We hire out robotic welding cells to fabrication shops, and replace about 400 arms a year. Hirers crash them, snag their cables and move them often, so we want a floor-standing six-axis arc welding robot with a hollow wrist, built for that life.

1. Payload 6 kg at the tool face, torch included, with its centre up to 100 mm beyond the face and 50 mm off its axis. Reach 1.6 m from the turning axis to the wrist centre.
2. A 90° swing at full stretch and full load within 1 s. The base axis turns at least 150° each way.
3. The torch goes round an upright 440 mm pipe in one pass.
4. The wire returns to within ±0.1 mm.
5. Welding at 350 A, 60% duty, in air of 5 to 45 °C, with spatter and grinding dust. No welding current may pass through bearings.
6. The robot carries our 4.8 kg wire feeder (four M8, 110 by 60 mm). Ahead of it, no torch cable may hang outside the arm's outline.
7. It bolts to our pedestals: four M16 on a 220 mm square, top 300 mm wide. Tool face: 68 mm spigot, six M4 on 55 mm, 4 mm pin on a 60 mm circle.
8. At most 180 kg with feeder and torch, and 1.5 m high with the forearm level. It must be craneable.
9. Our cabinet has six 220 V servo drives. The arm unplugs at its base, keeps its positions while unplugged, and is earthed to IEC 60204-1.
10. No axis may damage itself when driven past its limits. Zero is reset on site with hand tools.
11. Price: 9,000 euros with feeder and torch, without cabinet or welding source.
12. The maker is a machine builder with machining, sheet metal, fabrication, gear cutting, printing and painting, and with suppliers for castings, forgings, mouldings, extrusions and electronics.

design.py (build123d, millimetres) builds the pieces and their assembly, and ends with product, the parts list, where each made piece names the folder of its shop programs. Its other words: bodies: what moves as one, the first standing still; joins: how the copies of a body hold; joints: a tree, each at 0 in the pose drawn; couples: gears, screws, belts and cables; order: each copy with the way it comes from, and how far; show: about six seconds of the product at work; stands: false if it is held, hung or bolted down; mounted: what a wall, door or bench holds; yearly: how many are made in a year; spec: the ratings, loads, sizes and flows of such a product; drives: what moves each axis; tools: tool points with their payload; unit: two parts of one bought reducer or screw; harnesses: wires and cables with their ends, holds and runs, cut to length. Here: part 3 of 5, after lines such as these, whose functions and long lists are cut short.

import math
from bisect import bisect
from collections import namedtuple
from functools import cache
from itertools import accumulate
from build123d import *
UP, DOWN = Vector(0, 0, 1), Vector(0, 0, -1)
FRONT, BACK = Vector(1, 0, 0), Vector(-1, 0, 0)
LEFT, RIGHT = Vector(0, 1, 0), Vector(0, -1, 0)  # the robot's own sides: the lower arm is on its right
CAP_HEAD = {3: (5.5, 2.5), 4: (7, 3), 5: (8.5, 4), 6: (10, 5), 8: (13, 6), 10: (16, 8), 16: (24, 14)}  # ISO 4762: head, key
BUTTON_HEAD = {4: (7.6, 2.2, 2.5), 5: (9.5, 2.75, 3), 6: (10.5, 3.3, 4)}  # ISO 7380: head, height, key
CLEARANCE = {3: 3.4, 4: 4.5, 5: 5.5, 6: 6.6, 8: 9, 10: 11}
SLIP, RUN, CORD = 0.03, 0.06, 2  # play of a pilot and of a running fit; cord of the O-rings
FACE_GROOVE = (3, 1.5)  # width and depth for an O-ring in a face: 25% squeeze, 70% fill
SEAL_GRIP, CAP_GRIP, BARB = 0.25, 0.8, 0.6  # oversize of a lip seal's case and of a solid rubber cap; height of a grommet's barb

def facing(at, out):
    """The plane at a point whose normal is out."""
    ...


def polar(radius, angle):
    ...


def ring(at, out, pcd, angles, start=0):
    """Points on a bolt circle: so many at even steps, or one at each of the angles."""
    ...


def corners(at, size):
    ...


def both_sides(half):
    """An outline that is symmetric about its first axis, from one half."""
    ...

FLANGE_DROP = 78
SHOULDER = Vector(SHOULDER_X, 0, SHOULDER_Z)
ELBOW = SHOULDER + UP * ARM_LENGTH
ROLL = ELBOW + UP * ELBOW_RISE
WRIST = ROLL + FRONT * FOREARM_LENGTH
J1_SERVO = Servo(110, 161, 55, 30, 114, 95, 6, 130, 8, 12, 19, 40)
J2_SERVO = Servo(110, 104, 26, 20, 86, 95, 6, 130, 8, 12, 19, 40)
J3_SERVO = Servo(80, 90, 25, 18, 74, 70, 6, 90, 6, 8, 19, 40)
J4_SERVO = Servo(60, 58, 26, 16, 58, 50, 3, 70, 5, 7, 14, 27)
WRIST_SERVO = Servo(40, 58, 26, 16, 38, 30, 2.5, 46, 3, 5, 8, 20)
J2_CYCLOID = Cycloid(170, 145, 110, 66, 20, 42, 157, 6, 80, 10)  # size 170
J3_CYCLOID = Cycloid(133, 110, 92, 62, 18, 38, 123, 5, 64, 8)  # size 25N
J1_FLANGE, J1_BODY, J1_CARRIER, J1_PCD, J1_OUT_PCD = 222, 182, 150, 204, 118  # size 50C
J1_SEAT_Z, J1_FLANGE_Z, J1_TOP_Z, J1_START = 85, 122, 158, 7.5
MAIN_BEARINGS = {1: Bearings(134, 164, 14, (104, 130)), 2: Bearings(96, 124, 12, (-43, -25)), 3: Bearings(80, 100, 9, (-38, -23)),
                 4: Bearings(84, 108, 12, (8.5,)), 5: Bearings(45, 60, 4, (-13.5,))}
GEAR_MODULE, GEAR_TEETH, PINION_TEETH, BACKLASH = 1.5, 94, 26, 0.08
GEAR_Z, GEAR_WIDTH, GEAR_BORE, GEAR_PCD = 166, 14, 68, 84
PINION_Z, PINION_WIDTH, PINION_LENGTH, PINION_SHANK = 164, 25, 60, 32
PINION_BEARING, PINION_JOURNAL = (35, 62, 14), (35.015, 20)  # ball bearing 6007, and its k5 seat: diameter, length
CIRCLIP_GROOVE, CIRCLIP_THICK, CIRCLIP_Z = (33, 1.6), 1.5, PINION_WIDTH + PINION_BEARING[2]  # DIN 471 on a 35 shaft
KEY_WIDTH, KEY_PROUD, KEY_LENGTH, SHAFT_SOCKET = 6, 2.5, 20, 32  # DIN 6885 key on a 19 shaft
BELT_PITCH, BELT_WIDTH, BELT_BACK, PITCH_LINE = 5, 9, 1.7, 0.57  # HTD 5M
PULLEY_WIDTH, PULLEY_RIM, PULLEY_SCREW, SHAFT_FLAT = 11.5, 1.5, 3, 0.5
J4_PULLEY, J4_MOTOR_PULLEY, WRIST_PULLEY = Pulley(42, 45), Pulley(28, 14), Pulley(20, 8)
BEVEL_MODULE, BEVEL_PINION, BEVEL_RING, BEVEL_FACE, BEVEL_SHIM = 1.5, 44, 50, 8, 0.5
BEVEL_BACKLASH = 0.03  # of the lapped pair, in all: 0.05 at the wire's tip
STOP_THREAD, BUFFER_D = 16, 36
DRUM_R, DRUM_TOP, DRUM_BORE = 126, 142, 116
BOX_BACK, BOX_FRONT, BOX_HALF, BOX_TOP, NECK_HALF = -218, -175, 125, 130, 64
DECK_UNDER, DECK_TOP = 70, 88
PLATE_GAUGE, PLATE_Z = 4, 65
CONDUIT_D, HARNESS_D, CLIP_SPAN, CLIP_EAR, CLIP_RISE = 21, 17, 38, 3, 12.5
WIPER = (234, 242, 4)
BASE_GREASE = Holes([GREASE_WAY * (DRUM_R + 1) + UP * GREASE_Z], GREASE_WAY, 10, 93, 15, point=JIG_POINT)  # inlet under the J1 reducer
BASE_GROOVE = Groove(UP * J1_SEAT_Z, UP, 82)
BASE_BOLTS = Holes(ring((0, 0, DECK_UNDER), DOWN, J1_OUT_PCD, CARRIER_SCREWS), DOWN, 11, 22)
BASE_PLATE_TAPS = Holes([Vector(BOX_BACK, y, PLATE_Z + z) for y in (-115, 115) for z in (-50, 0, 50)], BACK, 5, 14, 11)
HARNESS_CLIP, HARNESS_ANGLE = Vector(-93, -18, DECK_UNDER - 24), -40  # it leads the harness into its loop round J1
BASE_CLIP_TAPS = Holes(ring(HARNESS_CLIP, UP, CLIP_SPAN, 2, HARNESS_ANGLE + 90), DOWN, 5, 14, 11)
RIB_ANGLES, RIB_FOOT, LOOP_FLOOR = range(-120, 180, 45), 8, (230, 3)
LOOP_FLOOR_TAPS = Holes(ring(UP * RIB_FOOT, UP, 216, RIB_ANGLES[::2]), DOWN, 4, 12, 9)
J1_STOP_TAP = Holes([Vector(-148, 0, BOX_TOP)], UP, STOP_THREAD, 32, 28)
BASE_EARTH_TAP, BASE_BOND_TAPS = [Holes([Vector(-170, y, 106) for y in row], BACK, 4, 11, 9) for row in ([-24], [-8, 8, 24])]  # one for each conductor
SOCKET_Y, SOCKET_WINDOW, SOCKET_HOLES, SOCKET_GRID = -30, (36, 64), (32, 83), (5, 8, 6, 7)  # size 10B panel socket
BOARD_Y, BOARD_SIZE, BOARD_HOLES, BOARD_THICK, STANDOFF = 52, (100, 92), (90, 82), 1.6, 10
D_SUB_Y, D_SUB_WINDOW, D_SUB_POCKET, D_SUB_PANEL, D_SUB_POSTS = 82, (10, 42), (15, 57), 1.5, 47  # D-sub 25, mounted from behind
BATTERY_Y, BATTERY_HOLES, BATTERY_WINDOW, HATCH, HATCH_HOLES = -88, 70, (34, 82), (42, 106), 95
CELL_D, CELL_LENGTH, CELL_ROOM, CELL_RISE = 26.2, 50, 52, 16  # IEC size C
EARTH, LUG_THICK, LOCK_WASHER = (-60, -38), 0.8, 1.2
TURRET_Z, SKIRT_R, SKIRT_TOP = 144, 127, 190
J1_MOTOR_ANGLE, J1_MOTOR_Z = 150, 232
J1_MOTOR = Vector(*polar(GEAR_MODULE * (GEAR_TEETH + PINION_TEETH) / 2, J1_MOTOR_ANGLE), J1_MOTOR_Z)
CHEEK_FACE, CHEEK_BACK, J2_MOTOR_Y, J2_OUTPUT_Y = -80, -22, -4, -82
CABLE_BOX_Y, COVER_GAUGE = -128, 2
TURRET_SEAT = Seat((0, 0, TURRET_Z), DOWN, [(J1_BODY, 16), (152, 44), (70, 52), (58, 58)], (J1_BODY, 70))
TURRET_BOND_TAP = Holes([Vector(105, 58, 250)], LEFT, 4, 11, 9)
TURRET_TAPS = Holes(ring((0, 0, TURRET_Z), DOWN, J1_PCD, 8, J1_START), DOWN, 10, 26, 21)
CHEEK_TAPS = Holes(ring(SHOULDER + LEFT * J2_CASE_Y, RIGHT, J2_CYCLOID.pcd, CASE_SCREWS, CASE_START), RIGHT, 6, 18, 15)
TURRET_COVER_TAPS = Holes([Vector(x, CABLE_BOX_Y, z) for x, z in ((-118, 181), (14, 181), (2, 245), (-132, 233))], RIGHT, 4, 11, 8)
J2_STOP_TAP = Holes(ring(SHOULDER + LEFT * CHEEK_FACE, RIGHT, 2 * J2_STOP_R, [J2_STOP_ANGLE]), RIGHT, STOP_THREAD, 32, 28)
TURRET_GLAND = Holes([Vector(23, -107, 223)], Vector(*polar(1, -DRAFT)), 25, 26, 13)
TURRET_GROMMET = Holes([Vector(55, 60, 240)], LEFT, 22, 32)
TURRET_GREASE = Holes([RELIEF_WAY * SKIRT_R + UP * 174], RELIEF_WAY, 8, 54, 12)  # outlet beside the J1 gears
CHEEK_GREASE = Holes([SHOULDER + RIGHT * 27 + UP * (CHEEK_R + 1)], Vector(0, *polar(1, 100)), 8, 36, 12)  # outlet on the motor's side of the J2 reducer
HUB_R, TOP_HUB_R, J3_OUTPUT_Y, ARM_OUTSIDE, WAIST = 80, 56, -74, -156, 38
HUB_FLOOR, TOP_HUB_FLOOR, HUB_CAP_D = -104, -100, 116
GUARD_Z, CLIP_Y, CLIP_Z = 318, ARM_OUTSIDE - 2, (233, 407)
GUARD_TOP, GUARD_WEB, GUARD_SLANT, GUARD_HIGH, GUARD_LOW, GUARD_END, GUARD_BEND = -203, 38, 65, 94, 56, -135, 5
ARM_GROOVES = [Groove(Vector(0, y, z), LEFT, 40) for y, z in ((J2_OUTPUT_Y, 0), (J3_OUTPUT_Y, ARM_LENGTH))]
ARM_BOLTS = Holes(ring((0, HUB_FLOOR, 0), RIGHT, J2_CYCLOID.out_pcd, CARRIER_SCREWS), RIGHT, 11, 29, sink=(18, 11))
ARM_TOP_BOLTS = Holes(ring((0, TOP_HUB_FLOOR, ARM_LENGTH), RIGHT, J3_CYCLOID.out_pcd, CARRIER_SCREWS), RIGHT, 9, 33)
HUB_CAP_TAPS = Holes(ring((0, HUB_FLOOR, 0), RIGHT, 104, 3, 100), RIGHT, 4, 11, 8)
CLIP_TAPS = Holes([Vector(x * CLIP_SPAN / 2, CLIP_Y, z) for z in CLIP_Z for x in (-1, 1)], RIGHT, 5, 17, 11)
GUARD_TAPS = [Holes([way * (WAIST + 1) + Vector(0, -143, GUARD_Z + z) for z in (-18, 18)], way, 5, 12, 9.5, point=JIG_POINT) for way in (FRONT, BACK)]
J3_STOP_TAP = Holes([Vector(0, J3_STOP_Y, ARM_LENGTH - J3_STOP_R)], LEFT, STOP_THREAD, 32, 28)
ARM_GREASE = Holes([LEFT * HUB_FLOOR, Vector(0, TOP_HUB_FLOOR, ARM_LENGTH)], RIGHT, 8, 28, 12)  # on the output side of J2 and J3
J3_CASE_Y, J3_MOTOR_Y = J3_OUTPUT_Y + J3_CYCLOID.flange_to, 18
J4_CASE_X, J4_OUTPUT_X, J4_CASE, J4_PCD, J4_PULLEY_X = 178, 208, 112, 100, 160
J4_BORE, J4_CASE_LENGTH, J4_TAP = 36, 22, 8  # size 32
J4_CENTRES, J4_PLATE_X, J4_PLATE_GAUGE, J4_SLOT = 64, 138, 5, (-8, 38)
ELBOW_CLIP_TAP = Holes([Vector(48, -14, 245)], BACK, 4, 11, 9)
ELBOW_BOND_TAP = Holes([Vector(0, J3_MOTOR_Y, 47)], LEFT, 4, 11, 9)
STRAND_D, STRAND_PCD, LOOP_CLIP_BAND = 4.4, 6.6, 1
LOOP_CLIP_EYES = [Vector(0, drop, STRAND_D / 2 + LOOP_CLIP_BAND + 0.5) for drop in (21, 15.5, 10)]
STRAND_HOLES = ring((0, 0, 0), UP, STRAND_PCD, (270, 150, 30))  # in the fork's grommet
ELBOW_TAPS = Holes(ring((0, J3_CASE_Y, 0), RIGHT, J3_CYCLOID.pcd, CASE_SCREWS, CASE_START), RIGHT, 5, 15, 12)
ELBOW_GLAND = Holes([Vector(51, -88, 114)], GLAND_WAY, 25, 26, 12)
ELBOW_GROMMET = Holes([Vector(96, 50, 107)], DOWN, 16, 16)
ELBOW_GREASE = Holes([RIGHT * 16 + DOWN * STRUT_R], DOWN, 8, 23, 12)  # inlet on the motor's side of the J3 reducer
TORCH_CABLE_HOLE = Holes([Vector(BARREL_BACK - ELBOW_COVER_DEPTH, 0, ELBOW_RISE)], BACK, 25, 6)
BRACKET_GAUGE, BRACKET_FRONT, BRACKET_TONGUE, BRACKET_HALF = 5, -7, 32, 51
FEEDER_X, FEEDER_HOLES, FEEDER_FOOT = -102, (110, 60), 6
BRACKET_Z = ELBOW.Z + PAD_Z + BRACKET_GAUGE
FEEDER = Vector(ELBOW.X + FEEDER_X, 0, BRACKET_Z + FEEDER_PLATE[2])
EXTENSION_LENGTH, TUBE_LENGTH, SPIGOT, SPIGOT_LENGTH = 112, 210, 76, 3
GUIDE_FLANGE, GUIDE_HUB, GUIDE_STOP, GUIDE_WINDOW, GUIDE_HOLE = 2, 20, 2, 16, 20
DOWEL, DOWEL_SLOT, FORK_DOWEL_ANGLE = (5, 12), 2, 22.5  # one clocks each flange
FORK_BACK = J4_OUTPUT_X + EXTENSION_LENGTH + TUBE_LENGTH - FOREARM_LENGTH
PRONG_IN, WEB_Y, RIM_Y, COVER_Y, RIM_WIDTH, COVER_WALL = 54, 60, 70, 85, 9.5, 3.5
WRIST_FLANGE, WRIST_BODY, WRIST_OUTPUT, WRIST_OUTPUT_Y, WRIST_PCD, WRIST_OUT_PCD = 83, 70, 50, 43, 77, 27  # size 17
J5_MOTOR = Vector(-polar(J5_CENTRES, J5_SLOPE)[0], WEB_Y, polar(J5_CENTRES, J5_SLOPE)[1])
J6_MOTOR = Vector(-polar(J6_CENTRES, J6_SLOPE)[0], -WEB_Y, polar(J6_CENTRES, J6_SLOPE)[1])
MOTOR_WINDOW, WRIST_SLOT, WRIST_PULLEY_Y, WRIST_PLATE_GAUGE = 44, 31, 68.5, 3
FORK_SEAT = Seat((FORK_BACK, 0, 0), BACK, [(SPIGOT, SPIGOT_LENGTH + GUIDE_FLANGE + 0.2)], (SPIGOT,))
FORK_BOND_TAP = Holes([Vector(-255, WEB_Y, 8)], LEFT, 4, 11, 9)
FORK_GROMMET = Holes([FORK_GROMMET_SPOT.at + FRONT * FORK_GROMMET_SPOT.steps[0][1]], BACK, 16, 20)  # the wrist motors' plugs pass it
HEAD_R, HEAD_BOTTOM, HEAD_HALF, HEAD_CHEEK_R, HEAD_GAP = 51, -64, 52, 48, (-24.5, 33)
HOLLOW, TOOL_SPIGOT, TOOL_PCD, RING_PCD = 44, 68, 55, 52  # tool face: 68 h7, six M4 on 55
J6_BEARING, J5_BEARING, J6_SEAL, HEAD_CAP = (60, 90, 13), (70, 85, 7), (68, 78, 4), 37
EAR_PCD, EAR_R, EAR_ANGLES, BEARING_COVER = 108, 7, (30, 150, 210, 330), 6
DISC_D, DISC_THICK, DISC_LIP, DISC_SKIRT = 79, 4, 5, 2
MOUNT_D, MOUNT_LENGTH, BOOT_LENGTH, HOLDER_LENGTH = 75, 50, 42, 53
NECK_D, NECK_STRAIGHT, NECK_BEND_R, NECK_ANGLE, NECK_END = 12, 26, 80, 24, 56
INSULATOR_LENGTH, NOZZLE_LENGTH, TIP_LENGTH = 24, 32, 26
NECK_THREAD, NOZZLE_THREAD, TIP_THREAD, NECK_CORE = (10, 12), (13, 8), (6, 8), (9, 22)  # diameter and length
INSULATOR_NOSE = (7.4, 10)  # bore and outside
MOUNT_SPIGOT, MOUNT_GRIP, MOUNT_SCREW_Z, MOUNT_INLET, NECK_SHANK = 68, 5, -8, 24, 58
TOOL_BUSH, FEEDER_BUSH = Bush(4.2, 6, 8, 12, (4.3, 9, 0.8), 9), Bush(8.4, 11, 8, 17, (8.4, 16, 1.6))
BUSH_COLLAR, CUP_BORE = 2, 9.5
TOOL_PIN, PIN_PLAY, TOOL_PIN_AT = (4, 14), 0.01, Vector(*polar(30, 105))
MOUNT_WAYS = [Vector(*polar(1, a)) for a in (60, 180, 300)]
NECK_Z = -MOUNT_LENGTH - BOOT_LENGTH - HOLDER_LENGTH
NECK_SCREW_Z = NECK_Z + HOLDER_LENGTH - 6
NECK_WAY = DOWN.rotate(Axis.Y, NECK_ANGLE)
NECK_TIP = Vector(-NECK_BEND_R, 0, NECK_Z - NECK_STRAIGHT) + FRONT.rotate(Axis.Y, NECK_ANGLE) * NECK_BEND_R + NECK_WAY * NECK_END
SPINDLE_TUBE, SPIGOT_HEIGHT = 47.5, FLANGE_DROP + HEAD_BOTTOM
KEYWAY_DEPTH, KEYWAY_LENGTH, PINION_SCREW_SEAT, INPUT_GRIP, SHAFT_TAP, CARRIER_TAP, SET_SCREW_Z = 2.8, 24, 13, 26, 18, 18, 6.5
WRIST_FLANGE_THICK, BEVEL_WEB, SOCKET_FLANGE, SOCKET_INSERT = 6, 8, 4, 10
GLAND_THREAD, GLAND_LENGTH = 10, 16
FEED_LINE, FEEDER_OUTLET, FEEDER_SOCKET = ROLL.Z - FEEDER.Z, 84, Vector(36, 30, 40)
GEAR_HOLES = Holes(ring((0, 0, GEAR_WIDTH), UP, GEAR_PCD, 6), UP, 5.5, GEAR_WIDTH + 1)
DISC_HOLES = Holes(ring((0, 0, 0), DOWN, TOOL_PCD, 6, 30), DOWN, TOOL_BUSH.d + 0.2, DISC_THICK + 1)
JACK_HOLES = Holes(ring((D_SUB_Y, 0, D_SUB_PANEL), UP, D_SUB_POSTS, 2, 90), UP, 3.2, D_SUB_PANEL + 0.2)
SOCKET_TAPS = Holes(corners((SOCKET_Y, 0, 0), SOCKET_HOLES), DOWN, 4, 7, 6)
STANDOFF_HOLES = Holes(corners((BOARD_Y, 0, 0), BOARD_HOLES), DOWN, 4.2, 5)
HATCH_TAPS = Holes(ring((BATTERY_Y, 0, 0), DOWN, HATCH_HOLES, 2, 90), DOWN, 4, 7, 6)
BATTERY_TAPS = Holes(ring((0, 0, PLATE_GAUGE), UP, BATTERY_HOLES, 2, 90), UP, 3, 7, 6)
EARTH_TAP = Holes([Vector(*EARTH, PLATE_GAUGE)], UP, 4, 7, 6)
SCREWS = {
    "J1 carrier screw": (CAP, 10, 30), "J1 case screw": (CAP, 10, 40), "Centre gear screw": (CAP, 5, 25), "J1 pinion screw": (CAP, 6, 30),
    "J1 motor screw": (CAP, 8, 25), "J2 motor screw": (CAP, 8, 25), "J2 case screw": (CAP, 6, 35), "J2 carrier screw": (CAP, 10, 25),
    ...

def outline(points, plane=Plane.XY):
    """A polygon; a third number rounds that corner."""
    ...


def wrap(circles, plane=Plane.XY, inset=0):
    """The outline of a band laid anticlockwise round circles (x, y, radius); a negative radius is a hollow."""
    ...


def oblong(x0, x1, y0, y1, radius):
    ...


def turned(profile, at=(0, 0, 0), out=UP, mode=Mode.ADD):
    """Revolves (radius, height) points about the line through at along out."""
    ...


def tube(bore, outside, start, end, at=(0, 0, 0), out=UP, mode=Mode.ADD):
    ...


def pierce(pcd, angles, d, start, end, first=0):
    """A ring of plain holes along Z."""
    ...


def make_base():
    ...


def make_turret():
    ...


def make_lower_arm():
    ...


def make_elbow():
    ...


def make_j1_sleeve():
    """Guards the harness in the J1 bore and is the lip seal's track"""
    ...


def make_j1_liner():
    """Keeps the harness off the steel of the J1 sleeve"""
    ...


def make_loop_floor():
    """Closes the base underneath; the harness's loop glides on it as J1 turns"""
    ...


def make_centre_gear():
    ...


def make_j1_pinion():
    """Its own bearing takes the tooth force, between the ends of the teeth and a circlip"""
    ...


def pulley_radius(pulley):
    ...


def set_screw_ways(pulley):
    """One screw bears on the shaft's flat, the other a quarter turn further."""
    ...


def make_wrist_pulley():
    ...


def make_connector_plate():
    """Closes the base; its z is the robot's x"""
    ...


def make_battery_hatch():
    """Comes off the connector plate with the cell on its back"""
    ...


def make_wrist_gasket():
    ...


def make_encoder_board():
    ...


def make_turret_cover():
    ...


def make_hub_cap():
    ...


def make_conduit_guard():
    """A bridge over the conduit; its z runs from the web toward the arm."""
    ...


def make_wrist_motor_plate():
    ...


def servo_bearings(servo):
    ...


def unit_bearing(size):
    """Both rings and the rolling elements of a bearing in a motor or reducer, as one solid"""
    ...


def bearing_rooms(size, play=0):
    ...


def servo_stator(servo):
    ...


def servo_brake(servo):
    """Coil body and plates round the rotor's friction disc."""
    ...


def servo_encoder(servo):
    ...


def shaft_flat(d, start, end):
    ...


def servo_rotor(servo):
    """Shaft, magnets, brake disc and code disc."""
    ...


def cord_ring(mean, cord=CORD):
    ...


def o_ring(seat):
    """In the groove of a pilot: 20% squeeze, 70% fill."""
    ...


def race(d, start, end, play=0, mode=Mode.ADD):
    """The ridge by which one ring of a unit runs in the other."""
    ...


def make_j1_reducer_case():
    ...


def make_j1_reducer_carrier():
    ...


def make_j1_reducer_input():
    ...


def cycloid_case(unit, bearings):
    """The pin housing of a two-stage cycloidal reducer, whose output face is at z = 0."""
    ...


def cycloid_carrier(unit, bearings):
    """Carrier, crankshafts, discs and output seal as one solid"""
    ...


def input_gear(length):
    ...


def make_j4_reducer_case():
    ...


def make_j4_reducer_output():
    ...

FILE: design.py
def make_j4_wave_generator():
    back = J4_PULLEY_X - PULLEY_WIDTH - J4_CASE_X
    with BuildPart() as shaft:
        tube(0, J4_PULLEY.bore - 0.02, back, 14)
        tube(0, J4_PULLEY.bore + 4, back + PULLEY_WIDTH, -1)
        race(80, MAIN_BEARINGS[4].starts[0], J4_CASE_LENGTH - 0.1)
        tube(0, J4_BORE, back, J4_CASE_LENGTH, mode=Mode.SUBTRACT)
        shaft_flat(J4_PULLEY.bore, back, back + PULLEY_WIDTH)
    return shaft.part


@cache
def make_wrist_reducer_case():
    with BuildPart() as case:
        tube(WRIST_OUTPUT + RUN, WRIST_BODY - 0.02, WRIST_OUTPUT_Y + 2 - WEB_Y, 0)
        tube(WRIST_PULLEY.bore + RUN, WRIST_FLANGE, 0, WRIST_FLANGE_THICK)
        bearing_rooms(MAIN_BEARINGS[5])
        pierce(WRIST_PCD, 8, 3.4, 0, WRIST_FLANGE_THICK, 22.5)
    return case.part


@cache
def make_wrist_reducer_output():
    face = WRIST_OUTPUT_Y - WEB_Y
    with BuildPart() as output:
        tube(0, WRIST_OUTPUT - 0.02, face, -8)
        bearing_rooms(MAIN_BEARINGS[5], RUN)
        tube(43.2, 45, -8, -0.5)
        pierce(WRIST_OUT_PCD, 6, 4, face, face + 7.5)
    return output.part


@cache
def make_wrist_wave_generator():
    end = WRIST_PULLEY_Y + PULLEY_WIDTH + 1 - WEB_Y
    with BuildPart() as shaft:
        tube(0, 43, -7.9, -0.1)
        tube(0, WRIST_PULLEY.bore - 0.01, -1, end)
        shaft_flat(WRIST_PULLEY.bore, end - PULLEY_WIDTH, end)
    return shaft.part


def belt(driven, driver, centres):
    wheels = [(0, 0, pulley_radius(driven) + 0.03), (centres, 0, pulley_radius(driver) + 0.03)]
    with BuildPart() as band:
        extrude(wrap(wheels, inset=-BELT_BACK), BELT_WIDTH / 2, both=True)
        extrude(wrap(wheels), BELT_WIDTH / 2, both=True, mode=Mode.SUBTRACT)
    return band.part


def bevel_blank(teeth, mate, hub):
    """A straight bevel gear under its apex, a gap on +X; hub runs from the toe round to the heel."""
    m, cone = BEVEL_MODULE, math.atan2(teeth, mate)
    reach, base = m * math.hypot(teeth, mate) / 2, math.asin(math.sin(cone) * math.cos(math.radians(20)))
    toe = 1 - BEVEL_FACE / reach

    def on_cone(height, share):
        return share * (reach * math.sin(cone) + height * math.cos(cone)), share * (height * math.sin(cone) - reach * math.cos(cone))

    def involute(angle):
        return math.acos(math.cos(angle) / math.cos(base)) / math.sin(base) - math.acos(math.tan(base) / math.tan(angle))

    def half_gap(height):
        return math.degrees((math.pi + BEVEL_BACKLASH / m) / (2 * teeth) + involute(cone + math.atan(height / reach)) - involute(cone))

    def on_flank(height, side, share):
        r, z = on_cone(height, 1)
        ray = Vector(*polar(r, side * half_gap(height)), z)
        return ray * (share * reach / ray.dot(Vector(math.sin(cone), 0, -math.cos(cone))))

    def gap(share):
        a, b = [Edge.make_spline([on_flank(k * m, side, share) for k in (-1.2, -0.6, 0, 0.6, 1.2)]) for side in (1, -1)]
        return Face(Wire([a, Edge.make_line(a @ 1, b @ 1), b, Edge.make_line(b @ 0, a @ 0)]))

    turned([on_cone(-2.5 * m, 1), on_cone(m, 1), on_cone(m, toe), on_cone(-2.5 * m, toe), *hub])
    with BuildPart() as cutter:
        loft([gap(toe - 0.03), gap(1.03)], ruled=True)
    with PolarLocations(0, teeth):
        add(cutter.part, mode=Mode.SUBTRACT)


def make_bevel_pinion():
    back, r = -WRIST_OUTPUT_Y, WRIST_OUTPUT / 2
    with BuildPart() as pinion:
        bevel_blank(BEVEL_PINION, BEVEL_RING, [(22, back + BEVEL_WEB), (0, back + BEVEL_WEB), (0, back + BEVEL_SHIM), (r, back + BEVEL_SHIM), (r, back - 1.5),
                                               (r + 4, back - 1.5)])
        pierce(WRIST_OUT_PCD, 6, 4.5, back, back + BEVEL_WEB)
    return pinion.part


def make_bevel_ring():
    back, r = HEAD_BOTTOM + J6_BEARING[2], SPINDLE_TUBE / 2
    with BuildPart() as gear:
        bevel_blank(BEVEL_RING, BEVEL_PINION, [(r, -31), (r, back), (TOOL_SPIGOT / 2, back), (TOOL_SPIGOT / 2, -38)])
        pierce(RING_PCD, 6, 3, back, back + 9)
    return gear.part


def bearing_ring(size, outer):
    bore_d, outside, width = size
    middle = (bore_d + outside) / 2
    with BuildPart() as bearing:
        if outer:
            tube(middle + 2, outside, 0, width)
            race(middle + 4, 0.3 * width, 0.7 * width, RUN, Mode.SUBTRACT)
        else:
            tube(bore_d, middle - 2, 0, width)
            tube(bore_d, middle + 4, 0.3 * width, 0.7 * width)
    return bearing.part


def make_pinion_circlip():  # DIN 471
    r = CIRCLIP_GROOVE[0] / 2
    with BuildPart() as clip:
        with BuildSketch():
            with Locations((-0.8, 0)):
                Circle(r + 3.1)
            with PolarLocations(r + 2.8, 2, -14, 56):
                Circle(2.7)
                Circle(2.5 / 2, mode=Mode.SUBTRACT)
            Circle(r, mode=Mode.SUBTRACT)
            add(outline([(0, 0), polar(2 * r, -8), polar(2 * r, 8)]), mode=Mode.SUBTRACT)
        extrude(amount=CIRCLIP_THICK)
    return clip.part


def lip_seal(shaft, outside, width):
    r, rim = shaft / 2, (outside + SEAL_GRIP) / 2
    with BuildPart() as seal:
        turned([(r + 1, 0), (rim, 0), (rim, width), (rim - 1.5, width), (rim - 1.5, 1.5), (r + 2, 1.5), (r + 1.2, width - 0.5), (r - 0.3, width - 1.2)])
    return seal.part


def make_j1_wiper():
    """Closes the gap under the turret; its lip is pressed 0.3 down"""
    r, rim, height = WIPER[0] / 2, (WIPER[1] + SEAL_GRIP) / 2, WIPER[2]
    top = height + TURRET_Z - DRUM_TOP + 0.3
    with BuildPart() as wiper:
        turned([(r, 0), (rim, 0), (rim, height - 1), (r + 1.8, height - 1), (r + 4, top - 0.5), (r + 3.4, top), (r, height - 1)])
    return wiper.part


def make_sealing_cap():
    with BuildPart() as cap:
        tube(0, HEAD_CAP + CAP_GRIP, 0, 4)
        tube(0, HEAD_CAP - 4, 0, 2.5, mode=Mode.SUBTRACT)
    return cap.part


def make_stop_buffer():
    """A cap that is stretched over the knurled head of a stop screw."""
    height = SCREWS["Stop screw"][1]
    r = CAP_HEAD[height][0] / 2 - 0.3
    with BuildPart() as pad:
        turned([(r, 0), (BUFFER_D / 2, 0), (BUFFER_D / 2, height + 3, 2), (0, height + 3), (0, height), (r, height)])
    return pad.part


def make_conduit_gland():
    with BuildPart() as gland:
        with BuildSketch():
            RegularPolygon(14, 6, major_radius=False)
        extrude(amount=4)
        turned([(0, -GLAND_THREAD), (12.5, -GLAND_THREAD), (12.5, 0), (13, 0), (13, GLAND_LENGTH, 1.5), (0, GLAND_LENGTH)])
        tube(0, CONDUIT_D, -GLAND_THREAD, GLAND_LENGTH, mode=Mode.SUBTRACT)
    return gland.part


def make_belt_plug():
    with BuildPart() as plug:
        turned([(0, -GLAND_THREAD), (12.5, -GLAND_THREAD), (12.5, 0), (15, 0), (15, 3.5, 1.5), (0, 3.5)])
        key_socket(8, 3.5, 6)
    return plug.part


def make_relief_valve():
    with BuildPart() as valve:
        with BuildSketch():
            RegularPolygon(11 / 2, 6, major_radius=False)
        extrude(amount=7)
        turned([(0, -8), (4, -8), (4, 0), (5, 0), (5, 15, 3), (0, 15)])
    return valve.part


def saddle_clip(d):
    """Open underneath, so that it goes over what is already laid."""
    with BuildPart() as clip:
        extrude(outline(oblong(-25, 25, -7, 7, 4)), CLIP_EAR)
        extrude(wrap([(0, CLIP_RISE, CLIP_RISE - 0.3), (-12, 2, 1), (12, 2, 1)], Plane.XZ), 7, both=True)
        tube(0, d, -8, 8, (0, 0, CLIP_RISE), LEFT, Mode.SUBTRACT)
        Box(d - 1.5, 16, 2 * CLIP_RISE, mode=Mode.SUBTRACT)
        pierce(CLIP_SPAN, 2, 5.5, 0, CLIP_EAR)
    return clip.part


def make_loop_clip():
    """A band that is folded round three strands; its screw closes the two ends, which are drawn as one"""
    with BuildPart() as clip:
        extrude(outline([(-5, -5, 3), (5, -5, 3), (5, LOOP_CLIP_EYES[0].Y), (-5, LOOP_CLIP_EYES[0].Y)]), 2 * LOOP_CLIP_BAND)
        for eye in LOOP_CLIP_EYES:
            tube(0, STRAND_D + 2 * LOOP_CLIP_BAND, -5, 5, eye, FRONT)
            tube(0, STRAND_D, -6, 6, eye, FRONT, Mode.SUBTRACT)
        Hole(CLEARANCE[4] / 2)
    return clip.part


def grommet(hole, bore_d, length):
    """A push-in grommet; the slit by which it goes round the cable is shut"""
    with BuildPart() as bush:
        barb = [(bore_d / 2, -length - 2.5), (hole / 2 - BARB, -length - 2.5), (hole / 2 + BARB, -length), (hole / 2, -length)]
        turned([*barb, (hole / 2, 0), (hole / 2 + 2.5, 0), (hole / 2 + 2.5, 2.5, 1), (bore_d / 2, 2.5, 1)])
    return bush.part


def make_wrist_grommet():
    """Three holes grip a strand each; the slits that lead to them are shut"""
    with BuildPart() as bush:
        add(grommet(FORK_GROMMET.d, STRAND_D, 6))
        tube(0, 2 * STRAND_D, -8.5, 2.5)
        for spot in STRAND_HOLES:
            tube(0, STRAND_D, -9, 3, spot, mode=Mode.SUBTRACT)
    return bush.part


def make_power_socket():
    with BuildPart() as housing:
        extrude(outline(oblong(-21.5, 21.5, -46.5, 46.5, 4)), -SOCKET_FLANGE)
        extrude(outline(oblong(-21.5, 21.5, -36.5, 36.5, 5)), -28)
        extrude(outline(oblong(-17, 17, -31, 31, 2)), SOCKET_INSERT)
        extrude(outline(oblong(-18, 18, -33, 33, 3), Plane.XY.offset(-28)), 12, mode=Mode.SUBTRACT)
        with Locations((0, 0, -20)):
            with GridLocations(*SOCKET_GRID):
                Cylinder(0.8, 8)
        with GridLocations(*SOCKET_HOLES, 2, 2):
            Hole(4.5 / 2)
    return housing.part


def make_encoder_socket():
    """A D-sub 25 (IEC 60807-3) with a tapped flange; it stands on the board at z = 0"""
    face = STANDOFF - D_SUB_PANEL
    with BuildPart() as plug:
        extrude(outline(oblong(-5, 5, -26, 26, 1)), face - 1)
        extrude(outline(oblong(-6.25, 6.25, -26.5, 26.5, 1), Plane.XY.offset(face - 1)), 1)
        extrude(outline(both_sides([(4.6, 20.6, 2.5), (-4.6, 19, 2.5)]), Plane.XY.offset(face)), 6)
        extrude(outline(both_sides([(4.2, 20.1, 2.1), (-4.2, 18.6, 2.1)]), Plane.XY.offset(face)), 6, mode=Mode.SUBTRACT)
        for x, count in ((1.42, 13), (-1.42, 12)):
            with Locations((x, 0, face + 2.5)):
                with GridLocations(0, 2.77, 1, count):
                    Cylinder(0.5, 5)
        pierce(D_SUB_POSTS, 2, 3, face - 6, face, 90)
    return plug.part


@cache
def make_jack_screw():
    with BuildPart() as post:
        with BuildSketch():
            RegularPolygon(4.5 / 2, 6, major_radius=False)
        extrude(amount=4.5)
        tube(0, 3, -6, 0)
        tube(0, 2.5, 0.8, 4.5, mode=Mode.SUBTRACT)
    return post.part


def make_cell_holder():
    """A tray whose sides close over the cell"""
    with BuildPart() as holder:
        extrude(outline(oblong(-16, 16, -40, 40, 4)), 2)
        extrude(outline(oblong(-15, 15, -28, 28, 1)), CELL_RISE + 3.5)
        tube(0, CELL_D, -CELL_ROOM / 2, CELL_ROOM / 2, UP * CELL_RISE, LEFT, Mode.SUBTRACT)
        pierce(BATTERY_HOLES, 2, 3.4, 0, 2, 90)
    return holder.part


def make_cell_contact():
    """A bowed leaf on the holder's end wall, which the cell presses 0.3 flatter"""
    rise = (CELL_ROOM - CELL_LENGTH) / 2
    with BuildPart() as leaf:
        under = [(-8, 0), (-6, 0), (-1, rise), (1, rise), (6, 0), (8, 0)]
        extrude(outline(under + [(x, z + 0.3) for x, z in reversed(under)], Plane.XZ), 3, both=True)
    return leaf.part


def make_cell():
    with BuildPart() as cell:
        tube(0, CELL_D, -CELL_LENGTH / 2, CELL_LENGTH / 2 - 1.5)
        tube(0, 7, 0, CELL_LENGTH / 2)
    return cell.part


def make_wire_feeder():
    """Foot, roll housing, gear motor, pressure knob, torch outlet, control socket and the inlets of current, gas and wire; the foot is at z = 0."""
    with BuildPart() as feeder:
        extrude(outline(oblong(-63, 63, -38, 38, 7)), FEEDER_FOOT)
        extrude(outline(oblong(-44, 46, -18, 18, 4)), 40)
        with BuildPart() as housing:
            extrude(wrap([(62, 32, 8), (62, 94, 8), (-38, 124, -22), (-92, 91, 32), (-108, 66, 22), (-80, 30, 8)], Plane.XZ), 22, both=True)
            fillet([e for f in housing.faces().filter_by(Axis.Y) for e in f.edges()], 4)
        turned([(0, -28), (21, -28, 4), (21, 0), (29, 0), (29, 105, 6), (0, 105)], (-93, 0, 82), LEFT)
        turned([(0, 91), (7, 91), (7, 118), (9, 118), (9, 130, 2), (0, 130)], (-48, 0, 0))
        for x in (-14, 30):  # drive roll caps and pressure arms
            turned([(0, 0), (15, 0), (15, 26, 2), (0, 26)], (x, 0, FEED_LINE - 16), RIGHT)
            extrude(outline(oblong(x - 16, x + 16, FEED_LINE + 6, 106, 5), Plane.XZ), 25)
        tube(0, 24, 60, FEEDER_OUTLET, (0, 0, FEED_LINE), FRONT)
        tube(0, 14, 0, FEEDER_SOCKET.Y, (FEEDER_SOCKET.X, 0, FEEDER_SOCKET.Z), LEFT)
        turned([(0, 0), (14, 0), (14, 28), (5, 28), (5, 48), (0, 48)], (24, 0, FEED_LINE + 10), LEFT)  # M10 stud for the welding lead, in its insulator
        turned([(2, 0), (8, 0), (8, 28), (3, 28), (3, 38), (3.8, 38), (3, 46), (2, 46)], (-25, 0, 45), LEFT)  # nipple for 6 mm gas hose
        tube(0, 14, -136, -120, (0, 0, FEED_LINE), FRONT)  # coupling for the wire's conduit
        tube(0, 8, -136, -122, (0, 0, FEED_LINE), FRONT, Mode.SUBTRACT)
        tube(0, 3, -135, FEEDER_OUTLET, (0, 0, FEED_LINE), FRONT, Mode.SUBTRACT)
        with GridLocations(*FEEDER_HOLES, 2, 2):
            Cylinder(9 / 2, 2 * FEEDER_FOOT, mode=Mode.SUBTRACT)
    return feeder.part


def make_mount_flange():
    """The collision mount's adapter; the torch pieces down to the neck have z = 0 at its top."""
    with BuildPart() as flange:
        tube(HOLLOW, MOUNT_D, -3, 0)
        tube(HOLLOW, MOUNT_SPIGOT - SLIP, -14, -3)
        pierce(TOOL_PCD, 6, DISC_HOLES.d, -14, 0, 30)
        with BuildSketch(Plane.XY.offset(-MOUNT_GRIP)):  # slots for the cups of the bushes
            with PolarLocations(TOOL_PCD / 2, 6, 30):
                Rectangle(MOUNT_SPIGOT - HOLLOW, TOOL_BUSH.collar + 0.4)
        extrude(amount=-14, mode=Mode.SUBTRACT)
        tube(0, TOOL_PIN[0] + SLIP, -4.5, 0, TOOL_PIN_AT, mode=Mode.SUBTRACT)
        for way in MOUNT_WAYS:
            tube(0, 4, 26, MOUNT_D / 2, (0, 0, MOUNT_SCREW_Z), way, Mode.SUBTRACT)
    return flange.part


def insulating_bush(size):
    """Keeps a screw and its washer off the mount or the feeder's bracket, so that no welding current finds the robot's bearings"""
    with BuildPart() as bush:
        tube(size.bore, size.d, -size.length, 0)
        tube(size.bore, size.collar, 0, BUSH_COLLAR)
        if size.cup:
            tube(CUP_BORE, size.collar, BUSH_COLLAR, BUSH_COLLAR + size.cup)
    return bush.part


def make_insulating_bush():
    return insulating_bush(TOOL_BUSH)


def washer(bore_d, outside, thickness):
    with BuildPart() as disc:
        tube(bore_d, outside, 0, thickness)
    return disc.part


def dowel_pin(d, length):
    with BuildPart() as pin:
        tube(0, d, 0, length)
        chamfer(pin.edges().filter_by(GeomType.CIRCLE), d / 10)
    return pin.part


def make_mount_body():
    r = MOUNT_D / 2
    with BuildPart() as body:
        turned([(MOUNT_SPIGOT / 2, -3), (r, -3), (r, -12), (r - 1, -13), (r - 1, 6 - MOUNT_LENGTH), (r, 5 - MOUNT_LENGTH), (r, -MOUNT_LENGTH, 1.5),
                (3, -MOUNT_LENGTH), (3, -30), (MOUNT_SPIGOT / 2, -30)])
        race(16, -44, -28, RUN, Mode.SUBTRACT)
        race(24, -40, -35, RUN, Mode.SUBTRACT)
        for way in MOUNT_WAYS:
            turned([(0, 30), (2.25, 30), (2.25, r - 1.5), (4, r - 1.5), (4, r + 1), (0, r + 1)], (0, 0, MOUNT_SCREW_Z), way, Mode.SUBTRACT)
        pierce(MOUNT_D + 2, 4, 6.5, -24, -3, -13)
        for way in (FRONT, BACK):  # the sunk screws that lock its lower ring
            tube(4, 6, r - 3, r, UP * (10 - MOUNT_LENGTH), way, Mode.SUBTRACT)
            extrude(outline([polar(1.2, 60 * k) for k in range(6)], facing(way * r + UP * (10 - MOUNT_LENGTH), way)), -3, mode=Mode.SUBTRACT)
    return body.part


def make_mount_swivel():
    """The rotary joint's inlet, which stays with the torch cable while J6 turns"""
    with BuildPart() as swivel:
        race(16, -44, -MOUNT_INLET)
        race(24, -40, -35)
        tube(0, 6, -44, -MOUNT_INLET, mode=Mode.SUBTRACT)
    return swivel.part


def make_mount_boot():
    with BuildPart() as boot:
        turned([(17, 0), (35.5, 0), (35.5, -16, 5), (24, -29, 5), (23.5, -BOOT_LENGTH, 3), (17, -BOOT_LENGTH), (17, -34), (21, -27), (32, -14), (32, -3), (17, -3)],
               (0, 0, -MOUNT_LENGTH))
    return boot.part


def make_neck_holder():
    with BuildPart() as holder:
        turned([(3, BOOT_LENGTH + HOLDER_LENGTH), (17, BOOT_LENGTH + HOLDER_LENGTH), (17, 34), (12.5, 0, 1), (NECK_D / 2 + 0.02, 0), (NECK_D / 2 + 0.02, NECK_SHANK),
                (3, NECK_SHANK)], (0, 0, NECK_Z))
        for way in (FRONT, RIGHT):
            tube(0, 4, 0, 18, (0, 0, NECK_SCREW_Z), way, Mode.SUBTRACT)
        for angle in range(45, 360, 90):  # grip flats
            extrude(outline([(12, 5), (15, 32), (19, 34), (19, 3)], Plane(UP * NECK_Z, x_dir=polar(1, angle), z_dir=polar(1, angle - 90))), 10, both=True, mode=Mode.SUBTRACT)
    return holder.part


def make_torch_neck():
    """The live copper core stands out at the front; behind that, core, insulation and outer tube are one solid"""
    with BuildPart() as neck:
        tube(6, NECK_D, NECK_Z - NECK_STRAIGHT, NECK_Z + NECK_SHANK)
        revolve(neck.faces().sort_by(Axis.Z)[0], Axis((-NECK_BEND_R, 0, NECK_Z - NECK_STRAIGHT), LEFT), NECK_ANGLE)
        extrude(neck.faces().sort_by(Axis.Z)[0], NECK_END)
        tube(NECK_D - 1, NECK_D + 2, -12, 0, NECK_TIP, NECK_WAY)  # ferrule
        for d, length in (NECK_THREAD, NECK_CORE):
            tube(4, d, -1, length, NECK_TIP, NECK_WAY)
        tube(0, TIP_THREAD[0], NECK_CORE[1] - TIP_THREAD[1] - 2, NECK_CORE[1], NECK_TIP, NECK_WAY, Mode.SUBTRACT)
        shaft_flat(NECK_D, NECK_SCREW_Z - 4, NECK_SCREW_Z + 4)  # clocks the neck
    return neck.part

def make_torch_insulator():
    """A ceramic body that screws onto the neck's core; its nose lines the nozzle's seat."""
    with BuildPart() as insulator:
        turned([(0, 0), (8, 0, 1), (8, INSULATOR_LENGTH, 0.5), (0, INSULATOR_LENGTH)])
        tube(*INSULATOR_NOSE, INSULATOR_LENGTH, INSULATOR_LENGTH + NOZZLE_THREAD[1] + 1.5)
        for d, depth in ((NECK_THREAD[0], NECK_THREAD[1] + 3), (NECK_CORE[0] + 0.4, NECK_CORE[1] + 0.3), (INSULATOR_NOSE[0], INSULATOR_LENGTH)):
            tube(0, d, 0, depth, mode=Mode.SUBTRACT)
        tube(0, 3, 6.5, 9, UP * 17, Vector(*polar(1, 120)), Mode.SUBTRACT)  # for a hook spanner
    return insulator.part


def make_nozzle_seat():
    """The metal thread that carries the nozzle"""
    with BuildPart() as seat:
        tube(INSULATOR_NOSE[1], NOZZLE_THREAD[0], 0, NOZZLE_THREAD[1])
    return seat.part


def make_gas_nozzle():
    """Its bore stays 2 clear of the tip all along."""
    r, depth, end = NOZZLE_THREAD[0] / 2, NOZZLE_THREAD[1] + 2, NOZZLE_LENGTH + TIP_LENGTH
    with BuildPart() as nozzle:
        turned([(r, 0), (7.5, 0), (7.5, depth + 2), (7, NOZZLE_LENGTH), (5.6, NOZZLE_LENGTH + 2), (5.6, end), (4.75, end), (4.75, NOZZLE_LENGTH),
                (5.5, NOZZLE_LENGTH - 2), (5.5, depth), (r, depth)])
    return nozzle.part


def make_contact_tip():
    """Tip and gas diffuser in one, its shoulder at z = 0"""
    r, back, end = TIP_THREAD[0] / 2, -TIP_THREAD[1], INSULATOR_LENGTH + NOZZLE_LENGTH + TIP_LENGTH - NECK_CORE[1] - 1
    with BuildPart() as tip:
        turned([(1.5, back), (r, back), (r, 0), (3.5, 0), (3.5, 24), (2.5, 26), (2.5, end), (0.65, end), (0.65, 23), (1.5, 21)])
        for way in (FRONT, LEFT):
            tube(0, 2, -4, 4, (0, 0, 18), way, Mode.SUBTRACT)
    return tip.part


def make_standoff():
    with BuildPart() as standoff:
        tube(3, 4.2, 0, STANDOFF)
    return standoff.part


def make_lock_washer():
    with BuildPart() as washer:
        tube(4.3, 8, 0, LOCK_WASHER)
    return washer.part


def make_feeder_nut():
    with BuildPart() as nut:
        with BuildSketch():
            RegularPolygon(13 / 2, 6, major_radius=False)
            Circle(8 / 2, mode=Mode.SUBTRACT)
        extrude(amount=6.8)
    return nut.part


def key_socket(across, top, depth):
    extrude(outline([polar(across / math.sqrt(3), 60 * k) for k in range(6)], Plane.XY.offset(top)), -depth, mode=Mode.SUBTRACT)


@cache
def screw(name):
    """The standard screw that SCREWS lists under this name."""
    standard, d, length = SCREWS[name]
    shank = [(0, -length), (0.4 * d, -length), (d / 2, 0.1 * d - length), (d / 2, 0)]
    with BuildPart() as part:
        if standard == "ISO4762":
            head, key = CAP_HEAD[d]
            turned([*shank, (head / 2, 0), (head / 2, 0.9 * d), (head / 2 - 0.1 * d, d), (0, d)])
            key_socket(key, d, 0.55 * d)
        elif standard == "ISO7380":
            head, height, key = BUTTON_HEAD[d]
            turned([*shank, (head / 2, 0), (head / 2, 0.2 * height), (0.4 * head, 0.65 * height), (0.25 * head, height), (0, height)])
            key_socket(key, height, 0.6 * height)
        else:
            turned([*shank, (0, 0)])
            key_socket(d / 2, 0, d / 2)
    return part.part


# ======== Places


def place(at, out, turn=0):
    return facing(at, out).location * Rot(0, 0, turn)


def seats(holes, lift, frame=Location(), flip=False):
    """Where screws bear: lift above the mouths of these holes, or, flipped, as far behind them."""
    way = -holes.out if flip else holes.out
    return [frame * place(spot + way * lift, way) for spot in holes.spots]


def seats_of_rings(grooves, frame=Location()):
    return [frame * place(groove.at - groove.out * FACE_GROOVE[1] / 2, groove.out) for groove in grooves]


def flange_seats(servo, frame):
    return [frame * place(spot, DOWN) for spot in ring((0, 0, -servo.flange), UP, servo.pcd, 4, 45)]


def bearing_places(frame, size):
    return [frame * Pos(0, 0, start) for start in size.starts]


def set_screw_seats(pulley, frame, name):
    return [frame * place(way * (pulley.bore / 2 - flat + SCREWS[name][2]) + UP * SET_SCREW_Z, way) for way, flat in zip(set_screw_ways(pulley), (SHAFT_FLAT, 0))]


AT_ARM, AT_ELBOW, AT_WRIST = Pos(SHOULDER), Pos(ELBOW), Pos(WRIST)
AT_PLATE = place((BOX_BACK - PLATE_GAUGE, 0, PLATE_Z), FRONT)
AT_BOARD = AT_PLATE * Pos(BOARD_Y, 0, STANDOFF)
AT_HOLDER = AT_PLATE * Pos(BATTERY_Y, 0, 0)
AT_HATCH = AT_HOLDER * Pos(0, 0, -PLATE_GAUGE)
AT_EARTHS = seats(EARTH_TAP, LUG_THICK, AT_PLATE) + seats(BASE_EARTH_TAP, LUG_THICK)
AT_BONDS = [seat for taps, frame in ((BASE_BOND_TAPS, Location()), (TURRET_BOND_TAP, Location()), (ELBOW_BOND_TAP, AT_ELBOW), (FORK_BOND_TAP, AT_WRIST))
            for seat in seats(taps, LUG_THICK, frame)]
AT_STOPS = seats(J1_STOP_TAP, 0) + seats(J2_STOP_TAP, 0) + seats(J3_STOP_TAP, 0, AT_ARM)
AT_MOTOR = {1: place(J1_MOTOR, DOWN, 270 - J1_MOTOR_ANGLE), 2: place(SHOULDER + LEFT * J2_MOTOR_Y, RIGHT), 3: place(ELBOW + LEFT * J3_MOTOR_Y, RIGHT),
            4: place(ROLL + Vector(J4_PLATE_X - J4_PLATE_GAUGE, J4_CENTRES), FRONT, 90), 5: place(WRIST + J5_MOTOR, LEFT, 180), 6: place(WRIST + J6_MOTOR, RIGHT)}
SERVOS = {1: J1_SERVO, 2: J2_SERVO, 3: J3_SERVO, 4: J4_SERVO, 5: WRIST_SERVO, 6: WRIST_SERVO}
PINION_TURN = J1_MOTOR_ANGLE * (1 + GEAR_TEETH / PINION_TEETH) + 180 + 180 / PINION_TEETH  # a gap faces each tooth of the centre gear
AT_PINION = place((J1_MOTOR.X, J1_MOTOR.Y, PINION_Z), UP, PINION_TURN)
AT_J2, AT_J3 = place(SHOULDER + LEFT * J2_OUTPUT_Y, RIGHT), place(ELBOW + LEFT * J3_OUTPUT_Y, RIGHT)
INPUT_LENGTH = {2: J2_MOTOR_Y - J2_OUTPUT_Y - 10, 3: J3_MOTOR_Y - J3_OUTPUT_Y - 10}
AT_INPUT = {n: AT_MOTOR[n] * place((0, 0, SERVOS[n].shaft_l - SHAFT_SOCKET + length), DOWN) for n, length in INPUT_LENGTH.items()}
AT_J4, AT_J5, AT_J6 = place(ROLL + FRONT * J4_CASE_X, FRONT), place(WRIST + LEFT * WEB_Y, LEFT, 180), place(WRIST + RIGHT * WEB_Y, RIGHT, 180)
AT_J4_PULLEY = place(ROLL + FRONT * J4_PULLEY_X, BACK)
AT_J4_MOTOR_PULLEY = place(ROLL + Vector(J4_PULLEY_X - 2 * SET_SCREW_Z, J4_CENTRES), FRONT, 90)
AT_WRIST_PULLEYS = [frame for motor, unit in ((AT_MOTOR[5], AT_J5), (AT_MOTOR[6], AT_J6))
                    for frame in (motor * Pos(0, 0, WRIST_PULLEY_Y - WEB_Y), unit * place((0, 0, WRIST_PULLEY_Y + PULLEY_WIDTH + 1 - WEB_Y), DOWN))]
AT_J4_SET_SCREWS = set_screw_seats(J4_PULLEY, AT_J4_PULLEY, "J4 set screw")
AT_SET_SCREWS = [seat for pulley, frame in [(J4_MOTOR_PULLEY, AT_J4_MOTOR_PULLEY), *[(WRIST_PULLEY, at) for at in AT_WRIST_PULLEYS]]
                 for seat in set_screw_seats(pulley, frame, "Pulley set screw")]
BELT_Y = WRIST_PULLEY_Y + (PULLEY_WIDTH + 1) / 2
AT_EXTENSION = place(ROLL + FRONT * J4_OUTPUT_X, FRONT)
AT_TUBE = AT_EXTENSION * Pos(0, 0, EXTENSION_LENGTH)
AT_FLANGE = Pos(WRIST + DOWN * FLANGE_DROP)
AT_MOUNT = AT_FLANGE * Pos(0, 0, -DISC_THICK)
AT_INSULATOR = AT_MOUNT * place(NECK_TIP, NECK_WAY)
AT_NOZZLE = AT_INSULATOR * Pos(0, 0, INSULATOR_LENGTH)
AT_BEARING_COVER = AT_WRIST * Pos(0, 0, HEAD_BOTTOM - BEARING_COVER)
AT_J5_BEARING = place(WRIST + RIGHT * HEAD_HALF, LEFT)
AT_GLANDS = seats(TURRET_GLAND, 0) + seats(ELBOW_GLAND, 0, AT_ELBOW)
AT_HARNESS_CLIP = place(HARNESS_CLIP, DOWN, 90 - HARNESS_ANGLE)
AT_GUIDE_RING = AT_WRIST * place(FRONT * (FORK_BACK + FORK_SEAT.steps[0][1] - GUIDE_FLANGE), FRONT)
AT_PACK_GROMMET = AT_GUIDE_RING * Pos(0, 0, GUIDE_FLANGE)
AT_LOOP_CLIP = seats(ELBOW_CLIP_TAP, 0, AT_ELBOW)[0]
AT_FEEDER_BUSHES = [place(spot, DOWN) for spot in corners((FEEDER.X, 0, BRACKET_Z - BRACKET_GAUGE), FEEDER_HOLES)]
AT_CLIPS = [place(SHOULDER + Vector(0, CLIP_Y, z), RIGHT) for z in CLIP_Z]
AT_GREASE = [seat for holes, frame in ((CHEEK_GREASE, Location()), (ARM_GREASE, AT_ARM), (ELBOW_GREASE, AT_ELBOW))
             for seat in seats(holes, -1.5, frame)]
AT_GROMMETS = seats(TURRET_GROMMET, 0) + seats(ELBOW_GROMMET, 0, AT_ELBOW) + seats(FORK_GROMMET, 0, AT_WRIST) + seats(TORCH_CABLE_HOLE, 0, AT_ELBOW)

if __name__ == "__main__":
    wrist_stator, wrist_brake, wrist_encoder, wrist_rotor = (make(WRIST_SERVO) for make in (servo_stator, servo_brake, servo_encoder, servo_rotor))
    wrist_pulley, wrist_plate, standoff, contact = make_wrist_pulley(), make_wrist_motor_plate(), make_standoff(), make_cell_contact()
    gland, clip, buffer, motor_o_ring = make_conduit_gland(), saddle_clip(CONDUIT_D), make_stop_buffer(), o_ring(J1_SERVO.pilot)
    gasket, bush, lock_washer, nut, hub_o_ring = make_wrist_gasket(), make_insulating_bush(), make_lock_washer(), make_feeder_nut(), cord_ring(ARM_GROOVES[0].d)
    feeder_bush, feeder_washer, tool_washer, dowel = insulating_bush(FEEDER_BUSH), washer(*FEEDER_BUSH.washer), washer(*TOOL_BUSH.washer), dowel_pin(*DOWEL)
    assembly = Compound(children=[
        Location() * make_base(),  # Base-1
        Pos(0, 0, DECK_UNDER) * make_j1_sleeve(),  # J1 sleeve-1
        Pos(0, 0, DECK_UNDER) * make_j1_liner(),  # J1 liner-1
        Location() * make_j1_reducer_carrier(),  # J1 reducer carrier-1
        Location() * make_j1_reducer_case(),  # J1 reducer case-1
        Location() * make_j1_reducer_input(),  # J1 reducer input-1
        *[at * unit_bearing(MAIN_BEARINGS[1]) for at in bearing_places(Location(), MAIN_BEARINGS[1])],  # J1 main bearing
        Pos(0, 0, TURRET_Z + 7) * o_ring(J1_BODY),  # J1 O-ring-1
        *[at * screw("J1 carrier screw") for at in seats(BASE_BOLTS, 0)],  # J1 carrier screw
        Pos(0, 0, GEAR_Z) * make_centre_gear(),  # Centre gear-1
        *[at * screw("Centre gear screw") for at in seats(GEAR_HOLES, GEAR_Z)],  # Centre gear screw
        seats_of_rings([BASE_GROOVE])[0] * cord_ring(BASE_GROOVE.d),  # Base O-ring-1
        Pos(0, 0, DRUM_TOP - WIPER[2]) * make_j1_wiper(),  # J1 wiper-1
        seats(BASE_GREASE, -1)[0] * screw("Base grease plug"),  # Base grease plug-1
        *[at * screw("Stop screw") for at in AT_STOPS],  # Stop screw
        *[at * buffer for at in AT_STOPS],  # Stop buffer
        AT_PLATE * make_connector_plate(),  # Connector plate-1
        *[at * screw("Connector plate screw") for at in seats(BASE_PLATE_TAPS, PLATE_GAUGE)],  # Connector plate screw
        AT_PLATE * Pos(SOCKET_Y, 0, 0) * make_power_socket(),  # Power socket-1
        *[at * screw("Socket screw") for at in seats(SOCKET_TAPS, SOCKET_FLANGE, AT_PLATE)],  # Socket screw
        *[AT_PLATE * Pos(spot) * standoff for spot in STANDOFF_HOLES.spots],  # Standoff
        AT_BOARD * make_encoder_board(),  # Encoder board-1
        AT_PLATE * place((D_SUB_Y, 0, STANDOFF), DOWN) * make_encoder_socket(),  # Encoder socket-1
        *[at * make_jack_screw() for at in seats(JACK_HOLES, D_SUB_PANEL, AT_PLATE, True)],  # Jack screw
        *[at * screw("Board screw") for at in seats(STANDOFF_HOLES, STANDOFF + BOARD_THICK, AT_PLATE, True)],  # Board screw
        AT_HATCH * make_battery_hatch(),  # Battery hatch-1
        *[at * screw("Hatch screw") for at in seats(HATCH_TAPS, PLATE_GAUGE, AT_PLATE)],  # Hatch screw
        AT_HOLDER * make_cell_holder(),  # Cell holder-1
        *[AT_HOLDER * place(UP * CELL_RISE - way * CELL_ROOM / 2, way) * contact for way in (RIGHT, LEFT)],  # Cell contact
        AT_HOLDER * place(UP * CELL_RISE, LEFT) * make_cell(),  # Cell-1
        *[at * screw("Battery screw") for at in seats(BATTERY_TAPS, 2, AT_HATCH)],  # Battery screw
        *[at * lock_washer for at in AT_EARTHS + AT_BONDS + seats(TURRET_COVER_TAPS, COVER_GAUGE)],  # Lock washer
        *[at * Pos(0, 0, LOCK_WASHER) * screw("Bond screw") for at in AT_BONDS],  # Bond screw
        AT_EARTHS[0] * Pos(0, 0, LOCK_WASHER) * screw("Earth screw"),  # Earth screw-1
        AT_EARTHS[1] * Pos(0, 0, LOCK_WASHER) * screw("Base earth screw"),  # Base earth screw-1
        AT_HARNESS_CLIP * saddle_clip(HARNESS_D),  # Harness clip-1
        *[at * screw("Base clip screw") for at in seats(BASE_CLIP_TAPS, CLIP_EAR)],  # Base clip screw
        Pos(0, 0, RIB_FOOT - LOOP_FLOOR[1]) * make_loop_floor(),  # Loop floor-1
        *[at * screw("Loop floor screw") for at in seats(LOOP_FLOOR_TAPS, LOOP_FLOOR[1])],  # Loop floor screw

        Location() * make_turret(),  # Turret-1
        place((0, 0, TURRET_Z + TURRET_SEAT.steps[2][1]), DOWN) * lip_seal(55, 70, 8),  # J1 lip seal-1
        *[at * screw("J1 case screw") for at in seats(TURRET_TAPS, TURRET_Z - J1_FLANGE_Z)],  # J1 case screw
        AT_MOTOR[1] * servo_stator(J1_SERVO),  # J1 stator-1
        AT_MOTOR[1] * servo_brake(J1_SERVO),  # J1 brake-1
        AT_MOTOR[1] * servo_encoder(J1_SERVO),  # J1 encoder-1
        place(J1_MOTOR, DOWN, -PINION_TURN) * servo_rotor(J1_SERVO),  # J1 rotor-1
        *[at * unit_bearing(servo_bearings(J1_SERVO)) for at in bearing_places(AT_MOTOR[1], servo_bearings(J1_SERVO))],  # J1 motor bearing
        AT_PINION * make_j1_pinion(),  # J1 pinion-1
        AT_PINION * Pos(0, 0, PINION_WIDTH) * bearing_ring(PINION_BEARING, False),  # Pinion bearing inner ring-1
        AT_PINION * Pos(0, 0, PINION_WIDTH) * bearing_ring(PINION_BEARING, True),  # Pinion bearing outer ring-1
        AT_PINION * Pos(0, 0, CIRCLIP_Z) * make_pinion_circlip(),  # Pinion circlip-1
        AT_PINION * place((0, 0, PINION_SCREW_SEAT), DOWN) * screw("J1 pinion screw"),  # J1 pinion screw-1
        *[at * screw("J1 motor screw") for at in flange_seats(J1_SERVO, AT_MOTOR[1])],  # J1 motor screw
        *[AT_MOTOR[n] * Pos(0, 0, J1_SERVO.pilot_h / 2) * motor_o_ring for n in (1, 2)],  # Motor O-ring
        AT_J2 * cycloid_case(J2_CYCLOID, MAIN_BEARINGS[2]),  # J2 reducer case-1
        AT_J2 * cycloid_carrier(J2_CYCLOID, MAIN_BEARINGS[2]),  # J2 reducer carrier-1
        *[at * unit_bearing(MAIN_BEARINGS[2]) for at in bearing_places(AT_J2, MAIN_BEARINGS[2])],  # J2 main bearing
        AT_J2 * Pos(0, 0, -J2_CYCLOID.flange_to - 5) * o_ring(J2_CYCLOID.body),  # J2 O-ring-1
        *[at * screw("J2 case screw") for at in seats(CHEEK_TAPS, J2_CYCLOID.flange_to - J2_CYCLOID.flange_from)],  # J2 case screw
        AT_MOTOR[2] * servo_stator(J2_SERVO),  # J2 stator-1
        AT_MOTOR[2] * servo_brake(J2_SERVO),  # J2 brake-1
        AT_MOTOR[2] * servo_encoder(J2_SERVO),  # J2 encoder-1
        AT_MOTOR[2] * servo_rotor(J2_SERVO),  # J2 rotor-1
        *[at * unit_bearing(servo_bearings(J2_SERVO)) for at in bearing_places(AT_MOTOR[2], servo_bearings(J2_SERVO))],  # J2 motor bearing
        AT_INPUT[2] * input_gear(INPUT_LENGTH[2]),  # J2 input gear-1
        *[AT_MOTOR[n] * Pos(0, 0, SERVOS[n].shaft_l + INPUT_GRIP) * screw("Input gear screw") for n in (2, 3)],  # Input gear screw
        *[at * screw("J2 motor screw") for at in flange_seats(J2_SERVO, AT_MOTOR[2])],  # J2 motor screw
        place((0, CABLE_BOX_Y, 0), RIGHT) * make_turret_cover(),  # Turret cover-1
        *[at * screw("Turret cover screw") for at in seats(TURRET_COVER_TAPS, COVER_GAUGE + LOCK_WASHER)],  # Turret cover screw
        *[at * screw("Grease plug") for at in AT_GREASE],  # Grease plug
        seats(TURRET_GREASE, 0)[0] * make_relief_valve(),  # Relief valve-1
        *[at * gland for at in AT_GLANDS],  # Conduit gland
        AT_GROMMETS[0] * grommet(22, 10, 8),  # Turret grommet-1

        AT_ARM * make_lower_arm(),  # Lower arm-1
        *[at * hub_o_ring for at in seats_of_rings(ARM_GROOVES, AT_ARM)],  # Hub O-ring
        *[at * screw("J2 carrier screw") for at in seats(ARM_BOLTS, -ARM_BOLTS.sink[1], AT_ARM)],  # J2 carrier screw
        place(SHOULDER + LEFT * HUB_FLOOR, RIGHT) * make_hub_cap(),  # Hub cap-1
        *[at * screw("Hub cap screw") for at in seats(HUB_CAP_TAPS, COVER_GAUGE, AT_ARM)],  # Hub cap screw
        *[at * clip for at in AT_CLIPS],  # Conduit clip
        *[at * screw("Arm clip screw") for at in seats(CLIP_TAPS, CLIP_EAR, AT_ARM)],  # Arm clip screw
        place(SHOULDER + Vector(0, GUARD_TOP, GUARD_Z), LEFT) * make_conduit_guard(),  # Conduit guard-1
        *[at * screw("Guard screw") for taps in GUARD_TAPS for at in seats(taps, COVER_GAUGE, AT_ARM)],  # Guard screw
        *[at * screw("J3 carrier screw") for at in seats(ARM_TOP_BOLTS, 0, AT_ARM)],  # J3 carrier screw

        AT_ELBOW * make_elbow(),  # Elbow-1
        AT_J3 * cycloid_case(J3_CYCLOID, MAIN_BEARINGS[3]),  # J3 reducer case-1
        AT_J3 * cycloid_carrier(J3_CYCLOID, MAIN_BEARINGS[3]),  # J3 reducer carrier-1
        *[at * unit_bearing(MAIN_BEARINGS[3]) for at in bearing_places(AT_J3, MAIN_BEARINGS[3])],  # J3 main bearing
        AT_J3 * Pos(0, 0, -J3_CYCLOID.flange_to - 5) * o_ring(J3_CYCLOID.body),  # J3 O-ring-1
        *[at * screw("J3 case screw") for at in seats(ELBOW_TAPS, J3_CYCLOID.flange_to - J3_CYCLOID.flange_from, AT_ELBOW)],  # J3 case screw
        AT_MOTOR[3] * servo_stator(J3_SERVO),  # J3 stator-1
        AT_MOTOR[3] * servo_brake(J3_SERVO),  # J3 brake-1
        AT_MOTOR[3] * servo_encoder(J3_SERVO),  # J3 encoder-1
        AT_MOTOR[3] * servo_rotor(J3_SERVO),  # J3 rotor-1
        *[at * unit_bearing(servo_bearings(J3_SERVO)) for at in bearing_places(AT_MOTOR[3], servo_bearings(J3_SERVO))],  # J3 motor bearing
        AT_MOTOR[3] * Pos(0, 0, J3_SERVO.pilot_h / 2) * o_ring(J3_SERVO.pilot),  # J3 motor O-ring-1
        AT_INPUT[3] * input_gear(INPUT_LENGTH[3]),  # J3 input gear-1
        *[at * screw("J3 motor screw") for at in flange_seats(J3_SERVO, AT_MOTOR[3])],  # J3 motor screw
        AT_J4 * make_j4_reducer_case(),  # J4 reducer case-1
        AT_J4 * make_j4_reducer_output(),  # J4 reducer output-1
        AT_J4 * make_j4_wave_generator(),  # J4 wave generator-1
        bearing_places(AT_J4, MAIN_BEARINGS[4])[0] * unit_bearing(MAIN_BEARINGS[4]),  # J4 main bearing-1
